Visit note: sheet-metal shop making ventilation parts.

They buy in laser blanks and wait a week for them. They want their own flatbed fibre laser cutting machine, loaded by hand from the front and sides. Shops like this are our market: plan for 80 machines a year at a lower-middle price.

**Work**
- Sheet from 1250 mm coil, sheared to 2100 mm, cut all over in one laying. Nobody will square it up.
- Half is 1 mm sheet with small parts, which must not drop through. The rest is mild steel to 5 mm and stainless to 3 mm.
- 1 mm mild steel at 15 m/min or better. Parts within 0.2 mm.
- Rapid moves at 70 m/min and 0.7 g.
- Bed 650 to 850 mm above the floor. They will set down bundles of up to 500 kg, spread over it.

**Place**
- They build an interlocked laser room, so the machine needs no enclosure. Opening the room must cut the beam and stop the axes.
- Floor for machine and operator's controls: 4.0 m wide, 3.6 m long, plus 1.2 m free in front.
- It comes through a 3.0 m door in one piece, controls separately, on a 2 t crane.

**Services they have**
- 400 V three-phase, 16 A.
- Nitrogen at up to 18 bar, and oxygen.
- An extractor giving 2300 m³/h through a 200 mm duct at the rear.
- A chiller outside the room.

**Upkeep**
- One person clears the scrap weekly from the front. Nothing he lifts may weigh more than 25 kg, full.

## Design

**A loosely laid sheet in a 3.6 m room**

The sheet is 1250 x 2100 mm and lies askew, so I want well over 100 mm to spare all round. A moving table loses: 2.1 m of table needs 2.1 m of travel, 4.2 m in all. It would also have to push a 500 kg bundle at 0.7 g, 3.4 kN before its own weight. So the bed stands still and a gantry passes over it.

The bed is 1600 x 2400 mm, made of six interchangeable panels. Between limit switches the nozzle covers 1520 x 2410 mm, which leaves 135 mm at each side of a sheet centred in that field and 155 mm at each end.

**One bed for thin sheet and for plate**

Slats alone would drop small parts. A grating alone would be burnt by the slow cuts in plate. I use both. Thin sheet lies on a welded honeycomb of heat-resisting strip, cells at a pitch of 12.7 mm, top at 750 mm. Under it stand 20 toothed steel slats, 80 mm apart. For plate the 10.4 kg panels are lifted out and the work lies on the points, at 739.5 mm.

A 500 kg bundle with panels and slats is about 600 kg. An inner cross tube, 50 x 100 x 3 mm, takes some 2.2 kN of it over 1596 mm: 21 MPa and 0.5 mm of sag. A slat, 2 x 50 mm, takes some 100 N in each 800 mm span: 12 MPa. S235 yields at 235 MPa.

**Making 2300 m³/h reach the cut**

Spread over the bed's 3.84 m², 0.64 m³/s gives 0.17 m/s, too little to hold smoke down. Three zones of 1.28 m², each with a motorised damper, give 0.5 m/s in the open one. The 200 mm duct runs at 21 m/s.

Hoppers lead slag into pans. One drawer a side would be 2.2 m long, need over 2 m in front and weigh about 22 kg empty with its heat-resisting board. So each side has three hooked pans that lift off as they come out. They reach 985 mm in front of the base. A roof 1.5 mm above their rims limits the air drawn through them.

**Driving the gantry from both sides**

A ball screw fails on length: with a 28 mm core and 2600 mm span the catalogue limit against whirling is 15.1 x 10⁷ x 28 / 2600² = 625 rpm, while 70 m/min on a 20 mm lead needs 3500 rpm. Rack and pinion has no such limit. With one drive at the side, the 1.9 kN that moves the gantry at 0.8 g acts 1.04 m off centre and puts about 6.2 kN sideways on each guide block at every start. Two drives avoid that, and square the gantry on their own sensors.

The gantry weighs 239 kg; its motors' rotors act like 51 kg more. At 0.8 g that takes 290 x 7.85 = 2.3 kN, against a peak of 3.0 kN. With the carriage's 46 kg all on one side, the drive there gives (290 + 46) / 2 x 7.85 = 1.3 kN of its 1.5 kN. Module 2 pinions of 20 teeth, behind 8:1 gearboxes, turn the motors at 4460 rpm for 70 m/min. Their rated speed is 3000 rpm, so they are ordered for a top speed of 6000 rpm.

The racks lie under side caps, away from spatter; the rails stand open beside the bed, with cover strips over their screws. The saddles reach out through brush-closed slots to legs outside the base. The legs lean out 13 degrees towards the floor and house the motors; overall width is 2.70 m, inside the door.

**Stiff below, light above**

The base is one weldment with a frame of S235: two girders 200 x 200 x 4 mm on eight posts and ten levelling feet. Even with the whole gantry's weight on one girder, the longest bay bends only about 0.02 mm. Rail pads and rack ledges are machined after stress relief; parts within 0.2 mm depend on that.

The beam is a 6063 extrusion, a box of 223 x 230 mm with 7 mm walls, inner ribs, a 20 mm rail seat and two 42 mm lips in front. It weighs about 75 kg; the same section in steel would weigh nearly three times that. Eighty machines use 195 m a year, enough to carry a die.

**Carriage, focus and gas**

X uses the same pinion and an 8:1 gearbox. It needs about 360 N at 0.8 g, against a peak of 920 N. Z has a 16 x 10 ball screw, a brake and 120 mm of travel, enough to reach both supports.

The 1.5 kW source feeds a 50 µm fibre. A 75 mm collimator and a 125 mm lens give a spot of 50 x 125 / 75 = 83 µm. The beam enters beside the nozzle and is folded by two mirrors, which must be aligned at commissioning. A capacitive sensor holds the nozzle's height. The gas path is designed for 21 bar; its fittings and valves are rated 30 bar or more, and the PA12 hose is ordered for 30 bar too.

**Stopping an open machine**

Room interlock, front doors and three stop buttons lie in both channels of a safety relay. It drops the contactors and opens the laser's interlock, and the drives short their motors. At a Y end stop, two shock absorbers take 2 x 136 = 272 J; with the drives off, the gantry would bring ½ x 290 x 1.333² = 258 J from 80 m/min, so the margin would be thin, and gone on the side where the carriage stands. The drives are therefore limited to 70 m/min: ½ x 290 x 1.167² = 197 J. Even with the whole carriage, 360 / 7.85 = 46 kg, on one side, the absorber there takes ½ x (290 + 46) / 2 x 1.167² = 114 J of its 136 J.

The console has a 41 kg floor plate on braked castors. A closed room doesn't protect an operator inside it, so the console stands outside, 930 mm from the gantry, at a laser-proof window in the wall between them. Its two cables, about 3.5 m long, cross the floor under a cable ramp and pass the wall through a light-tight sleeve. Window, ramp and sleeve aren't in the model and must be agreed with the buyer, who builds the room. Through the window the operator must see, before each reset, that nobody is left inside.

**Processes for eighty a year**

Skins, doors, hoppers and pans are laser-cut and mostly folded, so they need no press tools. Frame members are sawn tube. Beam, edge strips and Z body are extruded, then machined. Most head and carriage parts are milled or turned from 6061. The pinion guards, with their curved pockets and oil ways, are sintered in PA12.

Bought: source with fibre, optics, rails, racks, gearboxes, servos, drives, controls, dampers, drag chain, honeycomb and ceramic boards.

**Order of assembly**

Weld, relieve and machine the base, then paint all but its hopper sheet. Fit feet, Y rails and racks; then bays, source, pans, doors and bed. Add saddles, Y drives, legs and beam, then X rails, carriage, Z axis and head. Lay the remaining lines and connect the console. The last panels and the side caps close the machine.

**Check against the brief**

The model that follows still lacks three changes: stronger saddle joint, shallower pans, covered X rack. All three hold up its release.

- Whole sheet in one laying: met, 1520 x 2410 mm, or 1520 x 2370 mm for plate on the slats. The bed's left 70 mm and right 6 mm lie outside the nozzle's reach. The controller must find a skewed sheet's edges with the height sensor, which is still to be programmed and tested.
- Hand loading from front and sides: met, with the gantry parked at the rear.
- Bed height: met, 750 mm, or 739.5 mm on the slats.
- Small parts, thicknesses, 15 m/min and 0.2 mm: to be tested. Parts under 11.7 mm across can fall through the cells, so the buyer must name his smallest.
- Rapid speed: met by calculation, 70 m/min as limited, with servos of 6000 rpm top speed.
- Acceleration: not met yet. The drives are sized for 0.8 g, but the weld between saddle tongue and side plate is estimated at its fatigue limit there. That joint must be made stronger, sized for fatigue with the usual margin, which adds weight to the gantry; then 0.7 g is to be tested.
- 500 kg bundle: slats and cross tubes carry it by calculation; the bought honeycomb is to be tested.
- Floor: met, 3.97 x 3.24 m with the console. Of the 0.93 m between it and the gantry, 0.5 m stays free, which leaves 0.93 - 0.5 = 0.43 m for the room's wall. Space in front: met, 985 mm, with the person standing beside the pan.
- Door: met, 2.70 m. Crane: met. The first estimate was 1300 kg; the pieces add up to 1495 kg.
- Supply: met at rated load, where the busiest phase carries 8 + 5.5 + 1 = 14.5 A; whether a 16 A fuse holds through hard starts is to be tested.
- Nitrogen: to be pressure-tested. Oxygen: port, valve and hose are drawn; its pressure must be asked for, and its path ordered free of oil and grease. Chiller: ports are drawn, the flow is to be worked out. Extraction: to be tested, as 0.5 m/s ignores leaks.
- Pans: not met yet. They weigh about 8.5 kg empty, leaving 16 kg for a week's slag; to be tested. Brimful of steel slag, a 32 litre pan weighs far over 25 kg, so the pans must be shallower, their depth worked out from the slag's density, and stand higher to keep their rims at the roof.
- Room interlock: provided, to be tested.
- Price: not costed; this must be done before release.

Weak spots still open: the moving fibre bends to about 110 mm and the fixed part to about 83 mm, so the source is ordered with a fibre rated for 110 and 80 mm; if its maker can't confirm that, the bends must be widened. About 15% of the field lies straight over hopper sheet. Paint could burn there, so this sheet stays bare, at the cost of some rust; the buyer must be asked whether he wants stainless sheet instead. The X rack on top of the beam is uncovered; it needs bellows or a brushed cover, which the model lacks. The nozzle would meet the honeycomb 9 mm before the Z buffers, so touch sensing must stop it; the encoder limit lies 5 mm under the bed's top, too low to help, and must be raised to 750.5 mm, just clear of it, for work on the honeycomb. For plate on the slats it is set to 8.5 mm, half a millimetre before the buffers, which lets the nozzle down to 741.5 mm, the top of 2 mm plate. The bed's end rims stand up to 745 mm, so for this work the controller also keeps the nozzle's axis 15 mm inside them. That leaves a field 2400 - 30 = 2370 mm long, with 135 mm to spare at each end of the sheet.

design.py (build123d, millimetres) builds the pieces and their assembly, and ends with product, the parts list, where each made piece names the folder of its shop programs. Its other words: bodies: what moves as one, the first standing still; joins: how the copies of a body hold; joints: a tree, each at 0 in the pose drawn; after: joints that move first; holds_by: the pair that keeps a setting, or hand, or load; lifts_off: kept on by its weight, or free to be pulled out; stops: copies that meet at the end of a range; loops: pins that close a linkage; couples: gears, screws, belts and cables; order: each copy with the way it comes from, and how far; show: about six seconds of the product at work; comes_out: pulls right out; along: threaded on before the wire is fixed; bends: pressed aside as the other moves; carries: the load of its use; yearly: how many are made in a year; spec: the ratings, loads, sizes and flows of such a product; turn: leaves its place by turning; drives: what moves each axis; tools: tool points with their payload; unit: two parts of one bought reducer or screw; harnesses: wires and cables with their ends, holds and runs, cut to length. Part 1 of 10:

FILE: design.py
"""Open flatbed fibre laser cutter, 1.5 kW, bed 1600 x 2400. x runs along the beam, y along the bed from the front face."""

from functools import cache
from math import acos, atan, cos, degrees, pi, radians, sin, sqrt, tan

from build123d import *


# Base
BASE_W, BASE_L, BASE_Z, BASE_TOP, SKIN = 2100, 3150, 125, 690, 2
SIDE_X, INNER_X, MID_Y = BASE_W / 2, BASE_W / 2 - SKIN, BASE_L / 2
SILL, SILL_WALL, CROSS_WALL = 70, 4, 3  # the inner tubes across the frame have the thinner wall
SILL_X, SILL_Z, SILL_TOP = INNER_X - SILL / 2, BASE_Z + SILL / 2, BASE_Z + SILL
BAY_Y, BAY_PITCH = 1500, 950
BAYS = [BAY_Y + k * BAY_PITCH for k in (-1, 0, 1)]
STATIONS = [SKIN + SILL / 2, BAY_Y - BAY_PITCH / 2, BAY_Y + BAY_PITCH / 2, BASE_L - SKIN - SILL / 2]
TIES, TIE_L = [*STATIONS[1:3], 2345], 2 * (INNER_X - SILL)
GIRDER, GIRDER_WALL, GIRDER_X, FRAME_TOP = 200, 4, 898, 665
POST_W, POST_H = 140, FRAME_TOP - GIRDER - SILL_TOP
CROSS_W, CROSS_H, CROSS_L = 50, 100, 2 * GIRDER_X - GIRDER
MULLION_H, MULLION_Y, REAR_MULLION_X, SKIN_SCREW_Z = FRAME_TOP - CROSS_H - SILL_TOP, SKIN + CROSS_W / 2, 150, 518
FOOT_D, FOOT_H, FOOT_THREAD, FOOT_PIN, FOOT_SOCKET, BUSH_D = 110, 28, 30, 20, 18, 50
FOOT_PLATE, FOOT_PLATE_T, FOOT_PLATE_R, FOOT_BOSS = 96, 12, 6, 54
FOOT_STEM_L, FOOT_NECK, FOOT_FLATS, FOOT_FLATS_Z = 155, 52, 36, (14, 38)
OPENING_H, GAP, PANEL_T = 265, 3, 1.5
OPENING_Z = SILL_TOP + OPENING_H / 2
PANEL_OPENING, PANEL_DEPTH, PANEL_GAP, PANEL_SCREWS, PANEL_SCREW_IN = 876, 32, 1.5, (-300, 300), 20
PANEL_HEAD_GAP, PANEL_HOOK, PANEL_HOOK_IN, PANEL_SWING = 3.5, (40, 10, 3), 2.6, 7.3  # two hooks hold a panel's top behind the skin; its foot swings out
VENTS, VENT_PITCH, VENT_W, VENT_H, VENT_GROUPS, VENT_Z = 14, 19, 10, 52, (-203, 203), 297
PLUG_Y, PLUG_Z, PLUG_L, PLUG_H = 1046, 646, 84, 30
DOOR_X, DOOR_OPENING, DOOR_DEPTH = 32, 868, 25
PIVOT_X, PIVOT_Y, LOCK_IN, LOCK_Z, LOCK_GRIP = 19, 15, 48, 297, 30
DOOR_SWING, CAM_Z = round(2 * degrees(atan(PIVOT_X / PIVOT_Y)), 1), -LOCK_GRIP - 2.2
LUG_T, KEEPER_W, KEEPER_H, KEEPER_T = 6, 28, 40, 4
LINTEL_L, LINTEL_H, LINTEL_Z = (CROSS_L - CROSS_W) / 2, 80, SILL_TOP + OPENING_H
RIB_X, RIB_W, RIB_T, RIB_Y, RIB_Z = (102, 892), 25, 6, 14, LINTEL_Z - 12  # stiffens a front door under its top fold
STAY_HINGE, STAY_PIN, STAY_SLOT, STAY_W, STAY_T, PIVOT_BORE, SHOULDER = (200, RIB_Y), (400, 36), (195, 400), 18, 4, 6.2, (6, 5)
INTERLOCK, INTERLOCK_Y, INTERLOCK_HOLES, INTERLOCK_PLUG, INTERLOCK_PAD = (31, 96), 47.5, [(-10, -33), (10, -33)], 14, (30, 12, (-80, -20))
TONGUE_W, TONGUE_T, TONGUE_DROP, TONGUE_HOLES = 16, 3, 14, (-6, 6)
REAR_GAS, REAR_WATER, REAR_OPTICS, REAR_SOCKET = [(-855, 390), (-805, 390)], [(780, 290), (850, 290)], [(660, 390), (720, 390)], (850, 420)
WALL_BOSS, WALL_BOSS_L = {5: 10, 6: 12, 8: 16}, 12  # by thread: the holes for tapped bosses, welded flush into a tube's wall
BLEED_D = 4  # lets the air out of a tube that is welded shut
LIFT_D, LIFT_THREAD, LIFT_L, LIFT_X, LIFT_SPAN = 40, 20, 32, 945, 1800  # for four eyebolts ISO 3266 in transport
LIFT_DRILL_L, LIFT_BORE, LIFT_BORE_L = 40, 35, 155  # a boss passes through the girder and is welded flush into both its walls
SIDE_STOP, DECK_STOP = (200, 600), (-700, BASE_L - 100)  # stop buttons at the loading end of the left side, and in the rear deck
DECK_WAY_Y = DECK_STOP[1] + 7  # its lead passes under the left girder here

# Guides: rail width, height, waist, screw, hole, counterbore, its depth; block height, gap, width, length, steel length, holes along, across, thread depth, oil port, its drop from the top
GUIDES = {
    15: dict(w=15, h=15, waist=11, screw=4, hole=4.5, head=7.5, sink=5.3, top=28, gap=4.3, wide=34, long=61.4, steel=39.4, along=26, across=26, deep=5, port=4, drop=8),
    20: dict(w=20, h=17.5, waist=14.6, screw=5, hole=6, head=9.5, sink=8.5, top=30, gap=4.6, wide=44, long=77.5, steel=50.5, along=36, across=32, deep=6, port=6, drop=6),
    25: dict(w=23, h=22, waist=16.6, screw=6, hole=7, head=11, sink=9, top=40, gap=5.5, wide=48, long=84, steel=58, along=35, across=35, deep=8, port=6, drop=10),
}
RAIL_PITCH, RAIL_STRIP = 60, (14, 0.3)
# Servos: bolt circle, screw, spigot, flange thickness, shaft, shaft length
SERVOS = {60: dict(circle=70, screw=5, spigot=50, flange=7.5, shaft=14, out=30), 80: dict(circle=90, screw=6, spigot=70, flange=8, shaft=19, out=35)}
Y_MOTOR_L, X_MOTOR_L, Z_MOTOR_L = 112, 100, 136
BOX_SQ, BOX_CIRCLE, BOX_SPIGOT, BOX_FLANGE, BOX_SHAFT, BOX_OUT, BOX_KEY, Y_BOX_L, X_BOX_L = 60, 70, 50, 6, 16, 37, 5, 90, 78  # planetary square 60
MODULE, TEETH, PINION_W, RACK_W, RACK_BACK, BACKLASH, REDUCTION = 2, 20, 16, 20, 18, 0.03, 8  # the backlash as set, by the saddles' shims and the top plate's jack screws
PITCH_R = MODULE * TEETH / 2
RACK_PIN, RACK_PIN_L, RACK_PIN_PRESS, RACK_PIN_SLIP, Y_RACK_PINS, X_RACK_PINS = 6, 30, 5.97, 6.02, (80,), (0,)  # ISO 2338: one pin near a rack's middle takes the thrust, and lets its ends grow
HUB_COLLAR, COUPLING_SCREWS = 24, [(4, 11, 6), (4, 11, 34)]
BUFFER_D, BUFFER_L, BUFFER_STUD, BUFFER_STUD_L = 30, 40, 8, 20  # stops the carriage from full speed
SENSOR_L, SENSOR_GAP, OVERTRAVEL = 50, 3, 20  # saddles and slider pass over their limit sensors this far before their shock absorbers and buffers
CLEAR = {3: 3.4, 4: 4.5, 5: 5.5, 6: 6.6, 8: 9, 10: 11}
COARSE = {3: 0.5, 4: 0.7, 5: 0.8, 6: 1, 8: 1.25, 10: 1.5, 12: 1.75, 20: 2.5, 30: 3.5}
CAP_HEAD = {3: 5.5, 4: 7, 5: 8.5, 6: 10, 8: 13, 10: 16}
BUTTON_HEAD = {3: 5.7, 4: 7.6, 5: 9.5, 6: 10.5, 8: 14}
G18, G14, G12 = (9.73, 0.907), (13.16, 1.337), (20.96, 1.814)  # ISO 228 pipe threads: diameter, pitch
DOWEL, DOWEL_L, DOWEL_PRESS, DOWEL_SLIP = 8, 20, 7.97, 8.02  # ISO 2338, pressed into one piece and sliding in the other
PANEL_HOLE, BUTTON_HOLE, GLAND_HOLE, NUT_BORE = 22.3, 22.4, 25.2, 28.1  # 22 hole, the same before its coat, gland M25, nut housing 16
OIL_TUBE, OIL_ELBOW, OIL_BANJO, OIL_FITTING, OIL_MOUTH = 4, (12, 18.5), (6, 14), 16, 4  # an elbow's and a banjo's axis and reach, a straight fitting's and a block's mouth's height
FIBRE_D, GAS_HOSE, OPTICS_HOSE, WATER_HOSE, FITTING_H, WATER_FITTING_H, BULKHEAD_L = 6, 8, 6, 12, 21, 26, 28
TIE_MOUNT, STUD_FLANGE, LUG_ROOM, EARTH_TAB = (28, 6), 1, 1.2, 10

# Y axis
GANTRY_Y, Y_MIDDLE, Y_HALF = 1670, 1720, 1225  # between its limit sensors the nozzle passes over the whole length of the bed
Y_RAIL_X, Y_RAIL_Z, Y_RAIL_L, PAD_W, DATUM_H = 862, 694, BASE_L - 20, 40, 4
DRIVE_Z, SLOT_Z = 680, 670  # the saddles pass through a slot under the caps
BRUSH_BACK, BRUSH_T, BRUSH_Z = (2.6, 10), 1.2, (SLOT_Z + 1, 735)  # a strip brush hangs from inside each cap and closes the slot
RAMP_X, RAMP_L, RAMP_H = 983, 30, 13  # both ends of a tongue are bevelled: they lift the bristles, and a cap that is leant on
Y_RACK_X, Y_RACK_L, Y_RACK_HOLES = 1036, 2600, [-1270, *range(-1120, 1121, 160), 1270]
Y_RACK_Y = GANTRY_Y + round((Y_MIDDLE - GANTRY_Y) / (pi * MODULE)) * pi * MODULE  # whole teeth from the pinions
LEDGE_W, LEDGE_T, LEDGE_TOP = 50, 20, DRIVE_Z - PITCH_R - RACK_BACK
CAP_W, CAP_H, CAP_Z, CAP_END_T, CAP_SCREW_Z = 62, 50, BASE_TOP + 1, 3, 711
CAP_X = SIDE_X - CAP_W / 2
STOP_W, STOP_T, STOP_H, STOP_X, STOP_HOLE = 44, 20, CAP_Z + CAP_H - SKIN - LEDGE_TOP, 1022, 11  # the caps lie on the posts
SHOCK_D, SHOCK_L, SHOCK_OUT, SHOCK_Z, SHOCK_BLOCK = 25, 110, 37, 710, (40, 20, 42)  # a shock absorber looks each way from a saddle, inside the cap
SADDLE_L, SADDLE_T, SADDLE_SINK, SADDLE_W, SADDLE_WEB, TONGUE_TOP, Y_BLOCKS = 240, 15, 6.5, 80, 20, 688, (-78, 78)
SHIM_T = 1  # under the saddles, picked from 0.5 to 1.5 to set the pinions' backlash
SADDLE_Z, WEB_X = Y_RAIL_Z + GUIDES[25]["top"] + SHIM_T, Y_RAIL_X + 34
SADDLE_RIB_T, SADDLE_RIB_H, SADDLE_RIBS = 30, 60, SADDLE_L - 40  # two ribs tie the tongue to the web, out to the side cap
Y_LIMITS = [Y_MIDDLE + s * (Y_HALF + SADDLE_L / 2 - OVERTRAVEL) for s in (-1, 1)]
SIDE_PLATE_X, SIDE_PLATE_T, SIDE_PLATE_Z, SHELF_W = SIDE_X + 3, 10, (540, 742), 104
DRIVE_X = SIDE_PLATE_X + SIDE_PLATE_T
DRUM_D, DRUM_WALL, DRUM_Z, DRUM_FLANGE, DRUM_CIRCLE = 194, 5, 648, 12, 155
LEG_X, LEG_T, LEG_WALL, LEG_LEAN, LEG_HEAD_H = 1105, 112, 4, 13, 40
LEG_OUTLINE = [(0, -492), (85, -492), (180, -285), (104, -LEG_HEAD_H)]  # half of it, down the lean from the beam's seat
LEG_SCREWS = [(x, y) for x in (32, 82) for y in (-65, 65)]
LEG_DOWELS, DOWEL_OUT, DRUM_DOWELS = [(57, -65), (57, 65)], 6, [(-60, -48), (60, -48)]
PINION_NOTCH, GUARD_T, GUARD_SCREWS = (42, 62), 4, [(-52, -22), (-52, 2)]  # from the side plate
INSERT_D, INSERT_L = 8, 6.8  # heat-set insert M6
FELT, FELT_R, FELT_GRIP, FELT_ANGLE = (10, 13, 8), PITCH_R + MODULE - 0.5, 0.2, 45  # an oiled felt in each guard presses on the pinion's teeth, which carry the oil to the rack
METER_X, METER, METER_Y, METER_SCREWS = 950, (18, 112, 18), 8, (-40, 0)  # the oil's metering block
OIL_FEED_Y, OIL_DRIP_Y, OIL_SLOT, OIL_Z, WEB_NOTCH = 50, 18, 13, TONGUE_TOP - 8, (68, 8)
DRUM_TIE = (0, -40, 11 - Y_BOX_L)  # holds the oil tube on the gearbox's motor plate
LEG_HOLE, LEG_COVER_D, LEG_COVER_CIRCLE, CABLE_HOLE, CABLE_HOLE_X = 180, 216, 200, 56, 57
Y_CHAIN = dict(inner=(75, 35), outer=(95, 50), r=175, pitch=56, lower=12, upper=12)
Y_CHAIN_X, Y_TRAY_Z, Y_TRAY_W, Y_TRAY_Y, Y_TRAY_L = -1115, 139, 125, 1035, 1480
Y_TRAY_HOLES, Y_TRAY_SCREW_Z = range(-600, 681, 320), 35
CHAIN_END, TRAY_T, LANE, TIE_BACK = 40, 2, 24, 85  # three lanes of cables, tied down behind each end of a chain
LINE_GUARD, LINE_GUARD_AT = (250, 165, 55), (-1055, 1860)  # under the left sill, where the lines cross to the chain
LOOP_GUARD_X, LOOP_GUARD_Y, LOOP_GUARD_D = (-265, 100), (-680, -485), 150  # round the loop in which they enter the left leg

# Bed
BED_Z, BED_Y, TILE, TILE_T, TILE_RIM, CELL = 750, 110, 800, 25, 3, 12.7
CELL_WALL, CORE_H = 1, 10  # the cells are welded from heat-resisting strip on edge, which the spent beam only nicks, as it does a slat
BED_TOP = BED_Z - TILE_T
SEAMS = [BED_Y + k * TILE for k in range(4)]
ROWS = [y + TILE / 2 for y in SEAMS[:3]]
BED_TUBE, BED_WALL, BEARER_W, SLAT_T, SLAT_H, SLATS = 60, 3, 40, 2, 50, range(-760, 761, 80)  # bearers and slats
POINT_PITCH, POINT_FOOT, POINT_TIP, POINT_H = 21, 11, 2, 14.5  # the slats' points stand just under the cells; plate is cut lying on them, with the panels lifted out
BED_CLEAR = 1584  # between the bed's sides, which stand outside the nozzle's limit switches
SLAT_L, SLAT_PLAY, COMB_L, COMB_T, COMB_H = 3 * TILE - BEARER_W - 2, 0.4, BED_CLEAR, 6, 30  # the slats stand loose in combs and are renewed when the beam has worn them
SLAT_POINTS = SLAT_L // POINT_PITCH
SLAG_CAP, SLAG_CAP_T, SLAG_CAP_L, SLAG_CAP_SLOT = (7, 40, 34), 2, BED_CLEAR - 4, (SLAT_T + 2, 22)  # ridge radius, half angle, height: loose roofs over the two cross members in the cutting field
RIM_T, RIM_H = 6, 20
CLAMPS, SIDE_CLAMP_Y, CLAMP_L, TILE_L = range(-700, 701, 200), 265, 16, TILE - 2  # the screws push the panels against the rear and the left rim
POINT_SHIFT = 3 * (TILE - TILE_L) / 2  # a gap between two points lies under each seam
APRON_W, APRON_OUT, APRON_LIP, APRON_HOLE = 1616, 25, 13, (-795, -700, 10, 92)
DECK_SCREWS, DECK_SCREW_Y = (-600, 0, 600), SKIN + BEARER_W / 2
HOPPER_X, HOPPER_Z, HOPPER_FLOOR, HOPPER_H, HOPPER_T, HOPPER_SLOPES = 330, 335, 320, 318.5, 1.5, (75, 46)  # their outer rims meet the girders
LID_SEAT_H, LID_SEAT_X, ZONE_LID_W, ZONE_LID_T = 145, 110, 256, 2  # a lid lies on the inner flanges of each pair of hoppers, and makes them one suction zone
SPARK_HOOD, SPARK_HOOD_L, SPARK_WINDOW = (244, 76, 166), 700, (640, 60)  # span, eaves, ridge: it keeps beam, sparks and slugs out of the damper
LINER, LINER_CORNER, LINER_FOOT = (424, 740, 6), (205, 170), 8  # refractory board on a hopper's outer slope
SOURCE_NOTCH = (2370, 38)  # behind its chute the rear right hopper is cut away over the source
OUTLET_W, OUTLET_END = HOPPER_FLOOR - 30, 2325  # a chute in each rear hopper ends its outlet over the drawer
DUCT_D, DUCT_WALL, DUCT_Z, DUCT_Y, STUB_D, STUB_TOP, DUCT_SADDLE = 200, 1.5, 300, (400, BASE_L + 60), 180, 112, (130, 82)
DAMPER_Z, DAMPER_R, DAMPER_WALL, DAMPER_ENDS, DAMPER_BEAD, DAMPER_SHAFT = 447, STUB_D / 2 - 0.3, 0.7, (-55, 55), (3, 4), 8  # round duct size 180, EN 1506
ACTUATOR_X, ACTUATOR_Y, ACTUATOR_H, ACTUATOR_SOCKET = (-30, 100), (110, 170), 58, 88
DRAWER_W, DRAWER_H, DRAWER_END, DRAWER_GAP, DRAWER_PLAY, RUNNER, RUNNER_T, RUNNER_Y = 360, 133.5, 2340.5, 47, 1.5, 30, 3, (50, 2345)
DRAWER_L, REAR_DRAWER_L = TILE - DRAWER_GAP, DRAWER_END - SEAMS[2] - DRAWER_GAP / 2  # one pan under each hopper; they are hooked together, and each lifts off as it comes out
ROOF_W, ROOF_T, ROOF_Y = DRAWER_W + 20, 2, (120, 2345)  # closes the drawers to the hoppers' suction
FLARE_L, FLARE_ANGLE, FLARE_H = 24, 30, (20, RUNNER)  # leads a drawer between its runners
PULL_W, PULL_OUT, PULL_LIP, PULL_Z, PULL_TONGUE, PULL_PLAY = 160, 35, 22, (84, 88), 100, (0.5, 2)  # a pan's front grip opens upward, its rear grip downward; the tongue of each hooks into the other's slot

# Bays
BAY_X, BAY_L, BAY_DEPTH, BOSS_D, BOSS_L = 760, 872, 245, 16, 11
PLATE_L, PLATE_H, PLATE_T = 820, 236, 4
PLATE_SCREWS = [(x, y) for x in (-395, 395) for y in (-65, 65)]
BAY_GLAND, BAY_PASSAGE, PASSAGE_D = (360, 120), (60, 70), 60
FAN, FAN_T, FAN_PITCH, FAN_BORE, FAN_HUB, FAN_AT = 80, 25, 71.5, 76, 35, (-55, 100)
TRUNK_Y, TRUNK_L, FLOOR_SLOT, LACING_D, LACING_AT = 1780, 1400, (60, 150, 95), 10, (995, 211)
FOAM_T, FOAM_GRIP = 16, 0.5  # slit foam blocks close the floor's slot and the rear passage round the lines; their ways: place and size
SLOT_WAYS = {"motors": ((52, 4), 23), "height": ((34, -19), 5), "frame": ((30, 19), 4), "J9": ((-22, -2), 7), "J10": ((12, 18), 6.5), "J11": ((-26, 17), 10), "J12": ((-7, 18), 7.5), "J13": ((14, -6), 5.5)}
PASSAGE_WAYS = {"field": ((16, 6), 14), "source": ((-12, -12), 9.5)}
DIN_H = 7.5
POWER_RAIL, CONTROL_RAIL = (0, 700), (95, 240)  # middle, length
END_STOP, BAY_SEAL = (8, 46, 30), (10, 18, 5)  # a seal's width, height and lap
WIRE_DUCT_L, WIRE_DUCT_Y, WIRE_DUCT, FINGER_PITCH = 680, 103, (30, 80), 20
# Units on DIN rail: width, height, depth, height of the nose, depth of the shoulders, poles, tiers of clamps on each side
DEVICES = {
    "Terminal": (31, 80, 66, 26, 60, 5, 3), "Control terminal": (12.4, 80, 66, 26, 60, 2, 3), "Source breaker": (53.4, 85, 68, 45, 44, 3, 1), "Drive breaker": (53.4, 85, 68, 45, 44, 3, 1),
    "Control breaker": (17.8, 85, 68, 45, 44, 1, 1), "Contactor": (45, 85, 97, 51, 68, 5, 1), "Safety relay": (22.5, 100, 115, 60, 80, 4, 2), "Power supply": (40, 110, 113, 95, 80, 4, 1),
    "Motion controller": (130, 100, 70, 70, 55, 12, 1), "Height controller": (70, 100, 70, 70, 55, 6, 1), "Door terminal": (52, 60, 48, 20, 44, 10, 2),
}
ON_POWER_RAIL = {"Terminal": (260, 320, -120), "Source breaker": (180,), "Drive breaker": (120,), "Control breaker": (80,), "Contactor": (40, -10, -60), "Safety relay": (-177,), "Power supply": (-225,),
                 "Control terminal": (-265,), "Door terminal": (-303,)}
ON_CONTROL_RAIL = {"Height controller": (25,), "Motion controller": (135,)}
BUS_JACK, JACK_DEPTH = (12, 15), 4
MOTION_JACKS, HEIGHT_JACKS = [((-40, 20), BUS_JACK), ((45, 0), (9, 41))], [((20, 20), BUS_JACK), ((-20, 20), BUS_JACK), ((0, -20), (18, 12))]
BOARD_X, BOARD, BOARD_T, BOARD_CORNER, STANDOFF = 300, (168, 180), 1.6, 3, 10
BOARD_HOLES = [(x, y) for x in (-78, 78) for y in (-84, 84)] + [(0, -56), (0, 56)]
# The interface board's sockets: middle, and the net on each pin
BOARD_SOCKETS = {
    "J1": ((-60, 74), ["+24V", "0V"]),
    "J2": ((-50, 0), ["0V", "Y1", "Y2", "Y3", "Y4", "X1", "X2", "Z", "OIL LOW", "SOURCE OK", "CHILLER OK", "STOPPED", "N2 ON", "O2 ON", "PUMP ON", "EXTRACT ON",
                      "LAMP", "BEACON", "GATE", "ENABLE", "POWER SET", "GAS SET", "AGND", "BUS A", "BUS B", "0V"]),
    "J3": ((-40, -74), ["+24V DESK", "0V", "BUS A", "BUS B", "STOP 11", "STOP 12", "STOP 21", "STOP 22", "KEY 1", "KEY 2", "RESET 1", "RESET 2"]),
    "J4": ((-22, 74), ["STOP 11", "ROOM 12", "STOP 21", "ROOM 22", "RESET 1", "RESET 2", "KEY 2", "INTERLOCK", "STOPPED"]),
    "J5": ((34, 74), ["+24V BAYS", "0V"] * 5),
    "J6": ((58, 38), ["STOP 12", "ROOM 12", "STOP 22", "ROOM 22", "+24V SENSORS", "CHILLER OK", "EXTRACT 1", "EXTRACT 2"]),
    "J7": ((16, 38), ["POWER SET", "AGND", "GATE", "ENABLE", "SOURCE OK", "0V", "KEY 1", "INTERLOCK"]),
    "J8": ((-22, 38), ["+24V SENSORS", "Y1", "0V", "+24V SENSORS", "Y2", "0V"]),
    "J9": ((-22, -38), ["+24V SENSORS", "Y3", "0V", "+24V SENSORS", "Y4", "0V"]),
    "J10": ((16, -38), ["N2", "O2", "+24V VALVES", "0V", "GAS SET", "AGND"]),
    "J11": ((30, -74), ["+24V SENSORS", "X1", "0V", "+24V SENSORS", "X2", "0V", "LAMP", "0V", "PUMP", "0V", "+24V SENSORS", "OIL LOW"]),
    "J12": ((54, -38), ["+24V SENSORS", "Z", "0V", "BEACON", "0V"]),
    "J13": ((-52, -38), ["+24V VALVES", "0V", "BUS A", "BUS B"]),
}
BIG_DRIVE, SMALL_DRIVE = (70, 180), (40, 170)
BIG_DRIVES, SMALL_DRIVES, DRIVE_HOLES_Y = (-310, -210), (-120, -50), (-78, 78)
BIG_DRIVE_HOLES, SMALL_DRIVE_HOLES = [(x, y) for x in (-29, 29) for y in DRIVE_HOLES_Y], [(0, y) for y in DRIVE_HOLES_Y]
VALVE_HOLES, VALVE_PORTS = [(-110, 0), (110, 0)], [(x, -25, 25) for x in (-70, -20, 55)]  # nitrogen, oxygen, outlet
SOURCE, SOURCE_AT, SOURCE_SHELF, SOURCE_SHELF_T = (540, 440, 133), (460, 2630), ((-280, 280), (-275, 475)), 6
SOURCE_HOLES, RACK_PANEL, SHELF_WINDOW = [(x, y) for x in (-220, 220) for y in (-235, 235)], 482.6, (380, 340)
SOURCE_FIBRE, SOURCE_MAINS, SOURCE_CONTROL, SOURCE_WATER = (310, -185, 40), (282, -110, 95), (282, -50, 95), [(270, 100, 45), (270, 30, 45)]

# Beam
BEAM_L, BEAM_D, BEAM_H, BEAM_Y, BEAM_Z = 2444, 223, 230, 1537, 1105  # BEAM_Y: the rails' seat
BEAM_FOOT = BEAM_Z - BEAM_H / 2
BEAM_WALL, BEAM_RIB, BEAM_SEAT, BEAM_RIB_Y, BEAM_LIP, BEAM_LIP_T = 7, 5, 20, 95, 42, 12
BEAM_END_SCREWS = [(y, z) for y in (9, BEAM_D - 9) for z in (-106, 106)]
END_PLATE_T, END_PLATE_Y, END_PLATE_Z = 12, (-72, 233), (-123, 129)
STRIP_D, STRIP_H, STRIP_Z, STRIP_SCREWS = 20, 24, 109, range(-1080, 1081, 720)
COVER_X, COVER_FLAT, COVER_EDGE, COVER_BACK, COVER_R = (-1020, 1221), 58, 83, 11, 12
X_RAIL_L, X_RAILS, X_BLOCKS = 2420, (-42, 42), (-58, 58)
X_DATUM = (3, 8)  # the lower rail's datum edge
X_RACK_L, X_RACK_Y, X_RACK_PAD, X_RACK_HOLES, X_RACK_SCREW = 1700, 35, 2, range(-825, 826, 150), 10.5
COVER_LUG, COVER_LUG_T, LUG_SCREWS = (-12, 22, 40), 3, (-10, 10)  # the left lug unscrews from the cover, which then slides out through the slider
COVER_OFF, COVER_RIB, COVER_RIB_L, COVER_PAD_H = 60, 10, 1750, 36  # from the rails' seat
X_POST, X_POST_SCREWS, X_BUFFER_Y, X_SENSOR_Z = (30, 56, 62), (-24, 24), -38, -9
LAMP_X, LAMP, LID_AT, LID = 1178, (80, 98, 28), (1172, 8), (96, 96, 8)
HOSE_D, HOSE_R, HOSE_Y, HOSE_FIXED, HOSE_MOVING, HOSE_BEND = 42.6, 150, 1825, -425, -195, 205  # the cable hose rolls behind the beam
HOSE_CLAMP_H, HOSE_CLAMP_HOLES = 29, [(0, -38), (0, 38)]
FIBRE_Y, FIBRE_ON_LEG, FIBRE_GUARD = HOSE_Y + 65, (0.15, 24), (16, 22)  # the fibre climbs the back of the left leg and rolls beside the hose in a slit conduit, so that its plug passes through nothing
FIBRE_CLAMP, FIBRE_CLAMP_H, FIBRE_CLAMP_HOLES = (40, 30), 17, [(-11, 23), (11, 23)]  # a bolted clamp anchors each end of that conduit
X_TRAY_X, X_TRAY_Z, X_TRAY_W, X_TRAY_SCREW_Z, X_TRAY_HOLES, BEAM_OUTLET = (-1090, 640), 935, 170, 90, range(-1025, 576, 400), (-840, -55)
OILER, OILER_X, OILER_Z, OILER_HOLES, OILER_SCREW_Z = (215, 125, 250, 130), 930, 945, (-98.5, 98.5), 142
OUTLET_SLOT, OILER_INLET, OILER_INLET_D, BEAM_LEADS, LEAD_HOLE = (120, 56), (1095, -55), 24, [(-965, -17), (965, -17)], 18
BEAM_WAY_Y, BEAM_TIES = 1680, 1800  # the lines to the right leg lie in the lower rear cell, tied within reach of its ends
OILER_OUTLETS, OILER_SOCKET = [(98, y, 170) for y in (50, 70, 90)], (90, 60, 215)

# Carriage and Z axis, from the middle of the carriage plate's lower front edge
CARRIAGE_AT, X_HALF, Z_UP, Z_DOWN = (30, 1435, 1000), 780, 17, 103  # the nozzle reaches sheet on the honeycomb and plate on the slats; the lower buffers stop it just over the slats' points
CARRIAGE_W, CARRIAGE_T, CARRIAGE_H, TOP_PLATE_T, TOP_PLATE_D = 196, 25, 247, 12, 197
DECK = CARRIAGE_H + TOP_PLATE_T
SLIDER_T, SLIDER_ARM, SLIDER_ARM_Z, SLIDER_SCREWS = 15, 10, 91, (-75, -25, 25, 75)
SLIDER_D = BEAM_Y - GUIDES[20]["top"] - CARRIAGE_AT[1] - CARRIAGE_T
X_DRIVE = (45, BEAM_Y + X_RACK_Y - PITCH_R - CARRIAGE_AT[1])
MESH_SET, JACK_L, JACKS = 1, 16, [(x, DECK - TOP_PLATE_T / 2) for x in (-45, 45)]  # the top plate slides this far each way on slots; two jack screws set the X pinion into its rack
Z_BODY_D, Z_BODY_H, Z_WEB, Z_WALL, Z_LEDGE_X, Z_RAIL_Y, Z_RAILS, Z_RAIL_L = 128, 290, 12, 8, 60, -85, (-70, 70), 286
Z_BODY_SCREWS, Z_BODY_DOWELS = [(x, z) for x in (-45, 45) for z in (50, 120, 180)], [(-45, 85), (45, 150)]
Z_END_SCREWS = [(-45, -6), (45, -6), (-91, -79), (91, -79)]
Z_PLUG_AT, Z_OIL_HOLE = (-40, 45), (-62, 177)
Z_FOOT_T, Z_MOTOR_PLATE_T, Z_BUFFER_L, Z_SENSOR_OUT = 8, 12, 5, 1
SLIDE_W, SLIDE_T, SLIDE_Y, SLIDE_Z = 176, 12, Z_RAIL_Y - GUIDES[15]["top"], (-61, Z_BODY_H - Z_BUFFER_L - Z_UP)
Z_BLOCKS = (Z_BUFFER_L + Z_DOWN + GUIDES[15]["long"] / 2, Z_DOWN + 130)
SCREW_Y, SCREW_TOP, SCREW_L, LEAD, NUT_Z, NUT_CIRCLE = -37, 209, 194, 10, Z_DOWN + 74, 38  # ball screw 16 x 10; with the buffers squashed flat the nut is still clear of the free support
NUT_PORT = (0, -20, 5)
SUPPORT_HOLES, FIXED_ROWS = (-23, 23), (8, 21)  # BK12 and BF12
JOURNAL, JOURNAL_THREAD, DRIVE_END, BEARING_STACK, LOCK_NUT = 12, (32, 42), 57, 34, (19, 24, 8)  # from the screw's shoulder; the lock nut's flats, corners and height
BRACKET_W, BRACKET_H, BRACKET_SCREWS = 56, 40, [(x, z) for x in (-16, 16) for z in (-30, -10)]
HOOD_W, HOOD_Y, HOOD_H, HOOD_SCREWS, HOOD_VENT = 200, (-131.5, 197), 182, (-100, -30), (78, 87, 24, 158)
HOOD_D, HOOD_NOTCH, HOOD_WAY = HOOD_Y[1] - HOOD_Y[0], (-70, 40, 150), (135, 70, 165)
BEACON_AT, BEACON_D, BEACON_H, BEACON_PITCH, BEACON_FOOT = (22, 164), 48, 31, 52, 6
RISER_AT, RISER, RISER_SCREWS, ARM_T, ARM_Y, ARM_TIP = (-65, 177), (50, 25, 12), (-14, 14), 8, 1680, (-385, 1700)  # the tie on the arm's tip leads the fibre round in a wide bend
LACING_POST, LACING_POST_L = (14, 36), 100  # on the hose arm, for the X motor's and the beacon's leads
X_GUARD, X_GUARD_H, X_GUARD_ROW, X_GUARD_SCREWS = (76, (-50, 16)), 25, -42, (-30, 30)  # from the pinion's axis
JUNCTION_AT, JUNCTION, JUNCTION_SCREWS, OIL_PASS, OIL_WAY, OIL_WAY_Y = (57, 32.5), (70, 18, 18), [(-28, 0), (28, 0)], 11, 4.5, 7.5
X_METER, X_METER_SCREWS = (70, 18, 14), [(-28, 0), (28, 0)]
Z_METER, Z_METER_Y, Z_METER_SCREWS, Z_OIL_PASS = (44, 23, 26), -99.5, [(-9, 0), (9, 0)], (70, -20)

# Cutting head, from the nozzle's axis on the mirror block's underside
HEAD_AT = (30, -173, SLIDE_Z[0])
BLOCK_X, BLOCK_Y, BLOCK_H, INLET_X, FOLD_Z = (-116, 48), (-32, 48), 75, -86, 50
BLOCK_SCREWS = [(-98, 18), (-48, 18), (38, 21)]
MIRROR_D, MIRROR_REACH, MIRROR_SCREWS = 25, 30, (-17.5, 17.5)
GLASS_D, GLASS_T, HOLDER_SHANK, HOLDER_LAND, HOLDER_FLANGE = 23, 3, 24.4, 2, (31.2, 38.5)  # a holder rocks half a degree each way on its land, over an O-ring under its flange
TILT_CIRCLE, TILT_ANGLES, TILT_SCREW_L, TILT_KNOB, SCREW_BALL = 35, (0, 135, 225), 14, (8.5, 9), 3.9  # three screws M4 x 0.5 tilt it, and two lock it
CENTRING_L, CENTRING_KNOB, THUMB_KNOB = 22, (14, 8), (12, 7)
TARGET_AT, TARGET_THREAD, TARGET_BORE, TARGET_KNOB = (-62, BLOCK_Y[0], FOLD_Z), 16, 12, (26, 6)  # a port for the target on which the first mirror is set
TEST_PORT_L, SHIELD_EAR = 38, (92, 4)  # a coupling for the gas gauge stands out to the right, over an ear of the shield
TIP_GROOVE = (-38, 3, 1)  # its lower flank, width and depth
WINDOW_Z, WINDOW_SLOT, WINDOW_SCREWS = 5, (38, 12), (-24, 24)
TIP_D, TIP_FLANGE, TIP_BODY, TIP_END, NOZZLE_L = 62, 18, 72, 86, 9
TIP_SCREWS = [(x, y) for x in (-23, 23) for y in (-9, 9)]
COLUMN, COLUMN_H, COLUMN_SCREWS, AMPLIFIER_Z, AMPLIFIER_SCREW = 60, 337, (25, 155), 305, -34
HATCH, HATCH_T, HATCH_Z, HATCH_OPENING, HATCH_SCREWS = (48, 84), 2, 220, (32, 54), (-35, 35)  # a cover in the right side, over the amplifier's plugs
COLUMN_PLUG_AT, COLUMN_PLUG_D = (COLUMN / 2, 10, 22), 20  # the leads are fished round the corner through this hole
BARREL_H, SOCKET = 38, (60, 36, 108)
BARREL_NUT, BARREL_NECK = (33, 4), 30  # the nut locks the socket where it faces the conduit's guide
BARREL_FOOT, BARREL_LAND, BARREL_SEALS, SPANNER_HOLE = (34, 8), (28, 20), (4.9, 26.8), (2.5, 2.3)  # the focus ring runs on an O-ring below and above its thread, and so shuts the slot
FOCUS_RING_D, FOCUS_RING_Z, FOCUS_RING_THREAD, FOCUS_RING_PLAY, FOCUS_PIN = 39, (2.2, 30.5), 9.5, 0.1, (3, 8, 16.7)  # a turn of M30 x 1 moves the focus 2.8
SEAL_LEAD_IN = (0.45, 1.3)  # 19 degrees, where the ring passes over each O-ring, ISO 3601-2
FOCUS_TICKS, FOCUS_TICK, FOCUS_INDEX, FOCUS_SPRING = 28, (1, 2.5), (1.5, 5, 0.3), (22, 18.5)  # a tick for each 0.1 of focus, read against a mark on the block
RECEIVER_D, RECEIVER_L, RECEIVER_SCREWS, DOG = 24, 100, (12, 37), (3.5, 2.5)  # from the fibre's tip; the screws' dog points enter the receiver
QBH_NOSE, QBH_SHANK, QBH_CONE, BAYONET_Z, BAYONET_PIN, BAYONET_TURN = 14, 16, (50, 60), 90, 3, 40
CELL_THREAD, CELL_D, CELL_Z, CELL_H, LENS_SEAT, OPTIC_D, RING_THREAD, APERTURE = 36, 32, 23, 12, 4, 25, 27, 18
CELL_RING_H, CENTRING_X, CENTRING_Z, PLUNGER_L = 4, 12.7, CELL_Z + CELL_H / 2, 15  # two screws push the lens cell against a spring plunger
CELL_SPRING, CELL_SPRING_H, RING_LOCK_Z, RING_LOCK_L = (34, 28, 0.25), 1.5, 20, 10  # a wave washer holds the cell on its seat and lets it slide; a set screw locks the ring under it
BARREL_THREAD, SOCKET_THREAD, COLLIMATOR_D, SLEEVE_D, SLEEVE_Z, SLEEVE_H, SLEEVE_SEAT, FOCUS_Z, FOCUS_TRAVEL = 26, 27, 20, 23, 9, 16, 6.5, 13, 4  # a spring lifts the collimator's cell until its pin meets the focus ring
SEAL_D, SEAL_CORD, SEAL_GROOVE = 21, 1.5, (2.05, 1.15)  # O-rings; their grooves' width and depth
TIP_WAY = 5.2  # the gas enters the beam's path this far under the block
TIP_THREAD, TIP_FLOOR, BODY_BORES, BODY_STEP, PROBE_D, JACK_THREAD, JACK_FLAT = 36, 8, (16, 10), 40, 3, 6, 12
LOCK_THREAD, LOCK_RING_H, CERAMIC_D, CERAMIC_H, CERAMIC_STEP = 44, 13, 30, 6, 2
NOZZLE_D, NOZZLE_THREAD, NOZZLE_BORE, ORIFICE = 28, 11, 6, 1.5
NOZZLE_RECESS, NOZZLE_INSERT, CONTACT_PAD, TRACK_Z = (18, 3.5), (13, 5), 2, (3.7, 4.3)  # the recess keeps the earthed body off the nozzle; a buried track leads from its insert to the probe
PIN, PIN_L, PIN_IN, PIN_PRESS, PIN_SLIP = 3, 8, 5, 2.97, 3.02  # ISO 2338: these clock both mirrors, the window's drawer and the ceramic ring
MIRROR_PIN, WINDOW_PIN, WINDOW_RAMP, WINDOW_SINK = 17.5, (21, 11.5), (4, 1), (1, 0.58)  # ramp and countersink ease the drawer over its seal
BARREL_D, BARREL_STEM, BARREL_FLOOR, SLEEVE_THREAD, SLEEVE_BORE, CELL_BORE, WINDOW_SEAT, SLOT_END = 30, 7, 4, 21, 17, 22, 4, 20
MIRROR_FLANGE, SOCKET_SPIGOT, QBH_D, QBH_DEPTH, WAY_D, WAY_L, TAPPED_DEPTH = 44, 20, 20, 75, 9, 62, 9
GALLERY, GAS_BORE, GAS_WAY, WATER_YS, WATER_Z, WATER_XS = 5, 6, (-66.5, 25, 9), (16, 34), 60, (-107.5, 15)  # the gas comes down between the two water galleries
SOCKET_WAYS, LEAD_GROOVE_X, PROBE_Y, JACK_Z = [(x, y) for x in (-19.5, 19.5) for y in (-6, 6)], -38, 15.5, -46
HEAD_DOWELS = [(-80, 30), (20, 30)]
SHIELD_OUT, SHIELD_T, SHIELD_SCREWS = 8, 3, [(-100, 0), (40, 0)]
CONDUIT_R, CONDUIT_UP, CONDUIT_DOWN, CONDUIT_BORE, RIB_PITCH, CONDUIT_SLIT = 150, 370, 121, (54, 26), 15, 30
CONDUIT_SCREWS = [(-12, 14.5), (12, 14.5)]  # between two ribs, at the back
HOSE_LANE = 13  # in the conduit the hoses lie beside the fibre

# Console, from the floor under the middle of its front
CONSOLE_AT, CONSOLE_W, CONSOLE_D, CONSOLE_Z, CONSOLE_T = (2427, 1170, 0), 340, 315, 55, 2  # outside the laser room, whose wall stands between it and the gantry
KNEE_Z, DESK_SLOPE, DESK_L, ROOF_SLOPE = 870, 57.5, 423, 30
CASTOR_H, CASTORS = 48, [(x, y) for x in (-135, 135) for y in (35, 280)]
CHASSIS_T = 50  # its 41 kg keep the console upright when the stop button is struck
SCREEN, SCREEN_VIEW, SCREEN_CUT, SCREEN_S = (266, 198), (190, 126), (230, 164), 270
KEYPAD, KEYPAD_CUT, KEYPAD_S = (252, 56), (220, 36), 58
DESK_SCREWS = [(x, SCREEN_S + s) for x in (-124, 124) for s in (-90, 90)] + [(x, KEYPAD_S) for x in (-119, 119)]
CONSOLE_DOOR, CONSOLE_DOOR_Z, SWITCH_Z, GLANDS, GLAND_Z = (280, 960), 170, 1170, (-90, -30, 30), 130
GRIP, GRIP_Y, GRIPS = (46, 108), 85, (225, 730)
STOP_AT = (-115, SWITCH_Z + 10)  # in the back's upper corner, at the operator's right hand and away from the gantry
KEY_AT, RESET_AT, CONTACT_DEPTH = (-60, SWITCH_Z + 10), (60, SWITCH_Z + 10), 43  # on the back, beside the main switch
CASTOR_WHEEL, CASTOR_TRAIL = 38, 9
DESK_SHELF_Z, DESK_SHELF_D, COMPUTER, COMPUTER_Y = 520, 185, (200, 140, 60), 90
COMPUTER_HOLES, COMPUTER_JACKS = [(x, y) for x in (-110, 110) for y in (-45, 45)], [((-70, 20), (24, 10)), ((70, 20), (13, 8)), ((-25, 20), (16, 14)), ((25, 20), (15, 16))]

UP, DOWN, LEFT, RIGHT, FRONT, BACK = (0, 0, 1), (0, 0, -1), (-1, 0, 0), (1, 0, 0), (0, -1, 0), (0, 1, 0)
LOW, HIGH = (Align.CENTER, Align.CENTER, Align.MIN), (Align.CENTER, Align.CENTER, Align.MAX)
CUT = Mode.SUBTRACT


# Features

def about(size, middle=0):
    return middle - size / 2, middle + size / 2


def facing(point, way, x=None):
    """A place whose z axis points along way."""
    return Plane(point, x_dir=x, z_dir=way).location


def bolt_circle(d, n=4, start=45):
    return [(d / 2 * cos(radians(start + 360 * k / n)), d / 2 * sin(radians(start + 360 * k / n))) for k in range(n)]


def level(points, z):
    return [(x, y, z) for x, y in points]


def slab(xs, ys, zs, mode=Mode.ADD):
    with Locations((sum(xs) / 2, sum(ys) / 2, sum(zs) / 2)):
        Box(abs(xs[1] - xs[0]), abs(ys[1] - ys[0]), abs(zs[1] - zs[0]), mode=mode)


def drill(points, d, depth, way=DOWN, mode=CUT):
    with Locations(*[facing(p, way) for p in points]):
        Cylinder(d / 2, depth, align=LOW, mode=mode)


def boss(points, d, height, way=UP):
    drill(points, d, height, way, Mode.ADD)


def counterbore(points, screw, sink, depth, way=DOWN):
    drill(points, CLEAR[screw], depth, way)
    drill(points, CAP_HEAD[screw] + 1, sink, way)


def outline(points):
    with BuildSketch() as face:
        Polygon(*points, align=None)
    return face.sketch


def rounded(w, h, r):
    with BuildSketch() as face:
        SlotOverall(max(w, h), min(w, h), rotation=90 * (h > w)) if 2 * r >= min(w, h) else RectangleRounded(w, h, r)
    return face.sketch


def hexagon(flats):
    return outline(bolt_circle(flats / cos(pi / 6), 6, 0))


def pad(face, z0, z1, mode=Mode.ADD):
    extrude(Pos(0, 0, z0) * face, z1 - z0, dir=UP, mode=mode)


def turn(profile):
    """A body of revolution about z from (radius, z) points."""
    revolve(Plane.XZ * outline(profile), Axis.Z)


def tube(w, h, wall, length):
    """A cold-formed hollow section along x."""
    extrude(Plane.YZ * (rounded(w, h, 2 * wall) - rounded(w - 2 * wall, h - 2 * wall, wall)), length / 2, both=True)


def bled_tube(w, h, wall, length):
    with BuildPart() as part:
        tube(w, h, wall, length)
        drill([(0, 0, -h / 2)], BLEED_D, wall, UP)
    return part.part


def bent(points, t, r=None):
    """The section of a sheet that lies to the left of a line, bent at an inner radius of r, or of one thickness."""
    line, r = [Vector(p) for p in points], r or t
    sides = [Vector(UP).cross(b - a).normalized() for a, b in zip(line, line[1:])]
    pairs = list(zip([sides[0], *sides], [*sides, sides[-1]]))
    other = [p + (m + n) * (t / (1 + m.dot(n))) for p, (m, n) in zip(line, pairs)]
    with BuildSketch() as section:
        Polygon(*line, *other[::-1], align=None)
        for p, q, (m, n) in list(zip(line, other, pairs))[1:-1]:
            outer, inner = (p, q) if m.cross(n).Z > 0 else (q, p)
            fillet(section.vertices().sort_by_distance(inner)[0], r)
            fillet(section.vertices().sort_by_distance(outer)[0], r + t)
    return section.sketch


def flange(a, b, t, leg, ears):
    """Folds a flange up from the edge a to b of a sheet on z = 0 that lies to the edge's left."""
    a, b, up = Vector(a), Vector(b), Vector(UP)
    along = (b - a).normalized()
    out, hinge = along.cross(up) * leg, Axis(a + up * 2 * t, -along)
    revolve(Face(Wire.make_polygon([a, b, b + up * t, a + up * t])), hinge, 90)
    a, b = a - along * ears, b + along * ears
    add(Solid.extrude(Face(Wire.make_polygon([a, a + out, b + out, b])), up * t).rotate(hinge, 90))


def trough(length, width, depth, t):
    """A sheet on z = 0 whose two ends along x are folded up, to outside sizes."""
    x = length / 2
    extrude(Plane.XZ * bent([(-x, depth), (-x, 0), (x, 0), (x, depth)], t), width / 2, both=True)

def trough_side(length, depth, t):
    """Closes a trough's side; it lies flat, the trough's floor at y = 0."""
    with BuildSketch() as face:
        Rectangle(length, depth, align=(Align.CENTER, Align.MIN))
        fillet(face.vertices().group_by(Axis.Y)[0], 2 * t)
    pad(face.sketch, -t / 2, t / 2)


def pan(length, width, depth, t, open_side=None):
    """A sheet on z = 0 with four flanges, to outside sizes. open_side: the one that is left off, counted anticlockwise from the front."""
    x, y = length / 2 - 2 * t, width / 2 - 2 * t
    slab((-x, x), (-y, y), (0, t))
    corners = [(-x, -y), (x, -y), (x, y), (-x, y)]
    for side, (a, b) in enumerate(zip(corners, corners[1:] + corners[:1])):
        if side != open_side:
            flange(a, b, t, depth - 2 * t, ears=t - 0.3)


# Standard parts

@cache
def cap_screw(d, length):
    with BuildPart() as screw:
        r, head = d / 2, CAP_HEAD[d] / 2
        turn([(0, -length), (r - 0.5, -length), (r, 0.5 - length), (r, 0), (head, 0), (head, 0.9 * d), (head - 0.08 * d, d), (0, d)])
        pad(hexagon(0.8 * d), 0.45 * d, d, CUT)
    return screw.part


@cache
def button_screw(d, length):
    r, head, high = d / 2, BUTTON_HEAD[d] / 2, 0.55 * d
    with BuildPart() as screw:
        with BuildSketch(Plane.XZ):
            with BuildLine():
                Polyline((0.4 * d, high), (0, high), (0, -length), (r - 0.5, -length), (r, 0.5 - length), (r, 0), (head, 0), (head, 0.15 * high))
                RadiusArc((head, 0.15 * high), (0.4 * d, high), -1.2 * d)
            make_face()
        revolve(axis=Axis.Z)
        pad(hexagon(0.6 * d), 0.2 * d, high, CUT)
    return screw.part


@cache
def nut(d, flats, high):
    with BuildPart() as part:
        pad(hexagon(flats), 0, high)
        drill([(0, 0, 0)], d, high, UP)
    return part.part


@cache
def lock_nut(d, flats, high):
    with BuildPart() as part:
        add(nut(d, flats, high))
        turn([(d / 2, high), (0.47 * flats, high), (0.4 * flats, high + 1.8), (d / 2, high + 1.8)])
    return part.part


@cache
def ring(outer, inner, high):
    with BuildPart() as part:
        turn([(inner / 2, 0), (outer / 2, 0), (outer / 2, high), (inner / 2, high)])
    return part.part


def set_screw(d, length):
    with BuildPart() as part:
        turn([(0, -length), (d / 2 - 0.7, -length), (d / 2, 0.7 - length), (d / 2, 0), (0, 0)])
        pad(hexagon(d / 2), -3, 0, CUT)
    return part.part


def make_clinch_nut():
    with BuildPart() as part:
        turn([(2.5, -0.9), (3.2, -0.9), (3.2, 0), (4.35, 0), (4.35, 2), (2.5, 2)])
    return part.part


def make_pivot_screw():
    r, long = SHOULDER[0] / 2, SHOULDER[1]
    with BuildPart() as part:
        turn([(0, -6), (2.5, -6), (2.5, 0), (r, 0), (r, long), (5, long), (5, long + 4), (0, long + 4)])
        pad(hexagon(3), long + 1.5, long + 4, CUT)
    return part.part


@cache
def buffer(d, high, stud, stud_l):
    with BuildPart() as part:
        turn([(0, -stud_l), (stud / 2, -stud_l), (stud / 2, 0), (d / 2, 0), (d / 2, high - 1), (d / 2 - 1, high), (0, high)])
    return part.part


def make_limit_sensor():
    """Its face lies on z = 0."""
    with BuildPart() as part:
        turn([(0, 0), (6, 0), (6, -SENSOR_L), (3, -SENSOR_L), (2.5, -SENSOR_L - 6), (0, -SENSOR_L - 6)])
    return part.part


def make_gland():
    with BuildPart() as part:
        turn([(0, -9), (12.5, -9), (12.5, 0), (12.9, 0), (12.9, 12), (15, 12), (15, 24), (10, 30), (0, 30)])
        pad(hexagon(30), 0, 7)
        drill([(0, 0, 30)], 11.5, 39)
        drill([(0, 0, 12)], 17, 21)
    return part.part


@cache
def bulkhead(thread, flats, port):
    """A brass bulkhead union with a parallel pipe thread at each end."""
    with BuildPart() as part:
        pad(hexagon(flats), 0, 10)
        boss([(0, 0, 0)], thread, BULKHEAD_L, DOWN)
        drill([(0, 0, 10), (0, 0, -12)], port, 16)
        drill([(0, 0, 10)], 0.6 * port, 38)
    return part.part


@cache
def push_in(thread, reach, flats, high, hose):
    """A straight push-in fitting."""
    with BuildPart() as part:
        turn([(0, -reach), (thread / 2, -reach), (thread / 2, 0), (0.47 * flats, 0), (0.47 * flats, high - 3), (hose / 2 + 1, high - 3), (hose / 2 + 1, high - 1), (0.45 * flats, high - 1), (0.45 * flats, high), (0, high)])
        pad(hexagon(flats), 0, high / 3)
        drill([(0, 0, high)], 0.62 * hose, high + reach)
    return part.part


def make_oil_elbow():
    """Its mouth looks to +x."""
    high, reach = OIL_ELBOW
    with BuildPart() as part:
        turn([(0, -5), (3, -5), (3, 0), (4.7, 0), (4.7, high + 4), (3.7, high + 5), (0, high + 5)])
        pad(hexagon(10), 0, 4)
        boss([(0, 0, high)], 9, reach, RIGHT)
        drill([(0, 0, high + 1)], 2.5, high + 6)
        drill([(0, 0, high)], 2.4, reach, RIGHT)
    return part.part


def oil_banjo(d):
    """Its mouth looks to +x."""
    (high, reach), r = OIL_BANJO, d / 2
    with BuildPart() as part:
        turn([(0, -5), (r, -5), (r, 0), (r + 2.2, 0), (r + 2.2, high + 4.5), (0, high + 4.5)])
        pad(hexagon(d + 2), high, high + 7)
        boss([(0, 0, high)], 8, reach, RIGHT)
        drill([(0, 0, high + 1.5)], 2, high + 6.5)
        drill([(0, 0, high)], 2.4, reach, RIGHT)
    return part.part


def oil_block(size, mouths, screws):
    """A block on z = 0 with push-in mouths, each a place and the way it looks."""
    Box(*size, align=LOW)
    for at, way in mouths:
        boss([at], 9, 3 * OIL_MOUTH, -Vector(way))
        drill([at], 2.5, 2 * OIL_MOUTH, -Vector(way))
    drill(level(screws, 0), CLEAR[4], size[2], UP)


@cache
def o_ring(inner, cord):
    with BuildPart() as part:
        Torus((inner + cord) / 2, cord / 2)
    return part.part


def knob(d, high, z):
    """A fluted head that stands on z."""
    boss([(0, 0, z)], d, high)
    drill(level(bolt_circle(1.05 * d, 10, 18), z + high), d / 6, high - 1.5)


def thumb_screw(d, length):
    with BuildPart() as part:
        boss([(0, 0, 0)], d, length, DOWN)
        knob(*THUMB_KNOB, 0)
    return part.part


def adjusting_screw(d, length, head):
    """The middle of its ball lies at the origin."""
    with BuildPart() as part:
        Sphere(SCREW_BALL / 2)
        boss([(0, 0, 0)], d, length)
        knob(*head, length)
    return part.part


def ball_end_screw(d, length, ball):
    """The ball's middle lies at the origin."""
    with BuildPart() as part:
        Sphere(ball / 2)
        boss([(0, 0, 0)], d, length)
        pad(hexagon(d / 2), length - 2.5, length, CUT)
    return part.part


@cache
def dowel(d, length):
    r, end = d / 2, 0.8 if d > 4 else 0.3
    with BuildPart() as part:
        turn([(0, 0), (r - end, 0), (r, end), (r, length - end), (r - end, length), (0, length)])
    return part.part


def dog_screw(d, length):
    r, dog = d / 2, DOG[0] / 2
    with BuildPart() as part:
        turn([(0, -length), (dog, -length), (dog, DOG[1] - length), (r, DOG[1] + 0.7 - length), (r, 0), (0, 0)])
        pad(hexagon(r), -3, 0, CUT)
    return part.part


def wave_washer(outer, inner, t, high):
    rise = (high - t) / 2
    rim = lambda d: Edge.make_spline([(x, y, rise + rise * cos(k * pi / 6)) for k, (x, y) in enumerate(bolt_circle(d, 36, 0))], periodic=True)
    with BuildPart() as part:
        extrude(Face.make_surface_from_curves(rim(inner), rim(outer)), t, dir=UP)
    return part.part


@cache
def grommet(hole, sheet, pierced=0):
    r, t, lip = hole / 2, sheet / 2, 4 if hole > 40 else 2
    with BuildPart() as part:
        turn([(r - 1, -t - 2), (r + lip, -t - 2), (r + lip, -t), (r, -t), (r, t), (r + lip, t), (r + lip, t + 2), (r - 1, t + 2), (r - 2, t + 1), (r - 2, -t - 1)])
        if pierced:  # a membrane with a sleeve round the cables
            Cylinder(r - 1, 1.5)
            Cylinder(pierced / 2 + 2, sheet + 4)
            Cylinder(pierced / 2, sheet + 4, mode=CUT)
    return part.part


def edging(wide, long, r, sheet):
    with BuildPart() as part:
        pad(rounded(wide + 8, long + 8, r + 4) - rounded(wide - 3, long - 3, r - 1.5), *about(sheet + 3))
        pad(rounded(wide + 10, long + 10, r + 5) - rounded(wide, long, r), *about(sheet), CUT)
    return part.part


def foam_seal(face, ways):
    with BuildPart() as part:
        pad(face, *about(FOAM_T))
        for at, d in ways.values():
            drill([(*at, FOAM_T / 2)], d, FOAM_T)
    return part.part


def make_slot_seal():
    wide, long = [size - 3 + 2 * FOAM_GRIP for size in FLOOR_SLOT[:2]]
    return foam_seal(rounded(long, wide, 19), SLOT_WAYS)


def make_passage_seal():
    return foam_seal(Face(Wire.make_circle(PASSAGE_D / 2 - 2 + FOAM_GRIP)), PASSAGE_WAYS)


def make_tie_mount():
    """The cables run along x."""
    wide, high = TIE_MOUNT
    with BuildPart() as part:
        pad(rounded(wide, wide, 2), 0, 2)
        Box(12, 12, high, align=LOW)
        slab(about(5.5), about(wide), (2, 4), CUT)
    return part.part
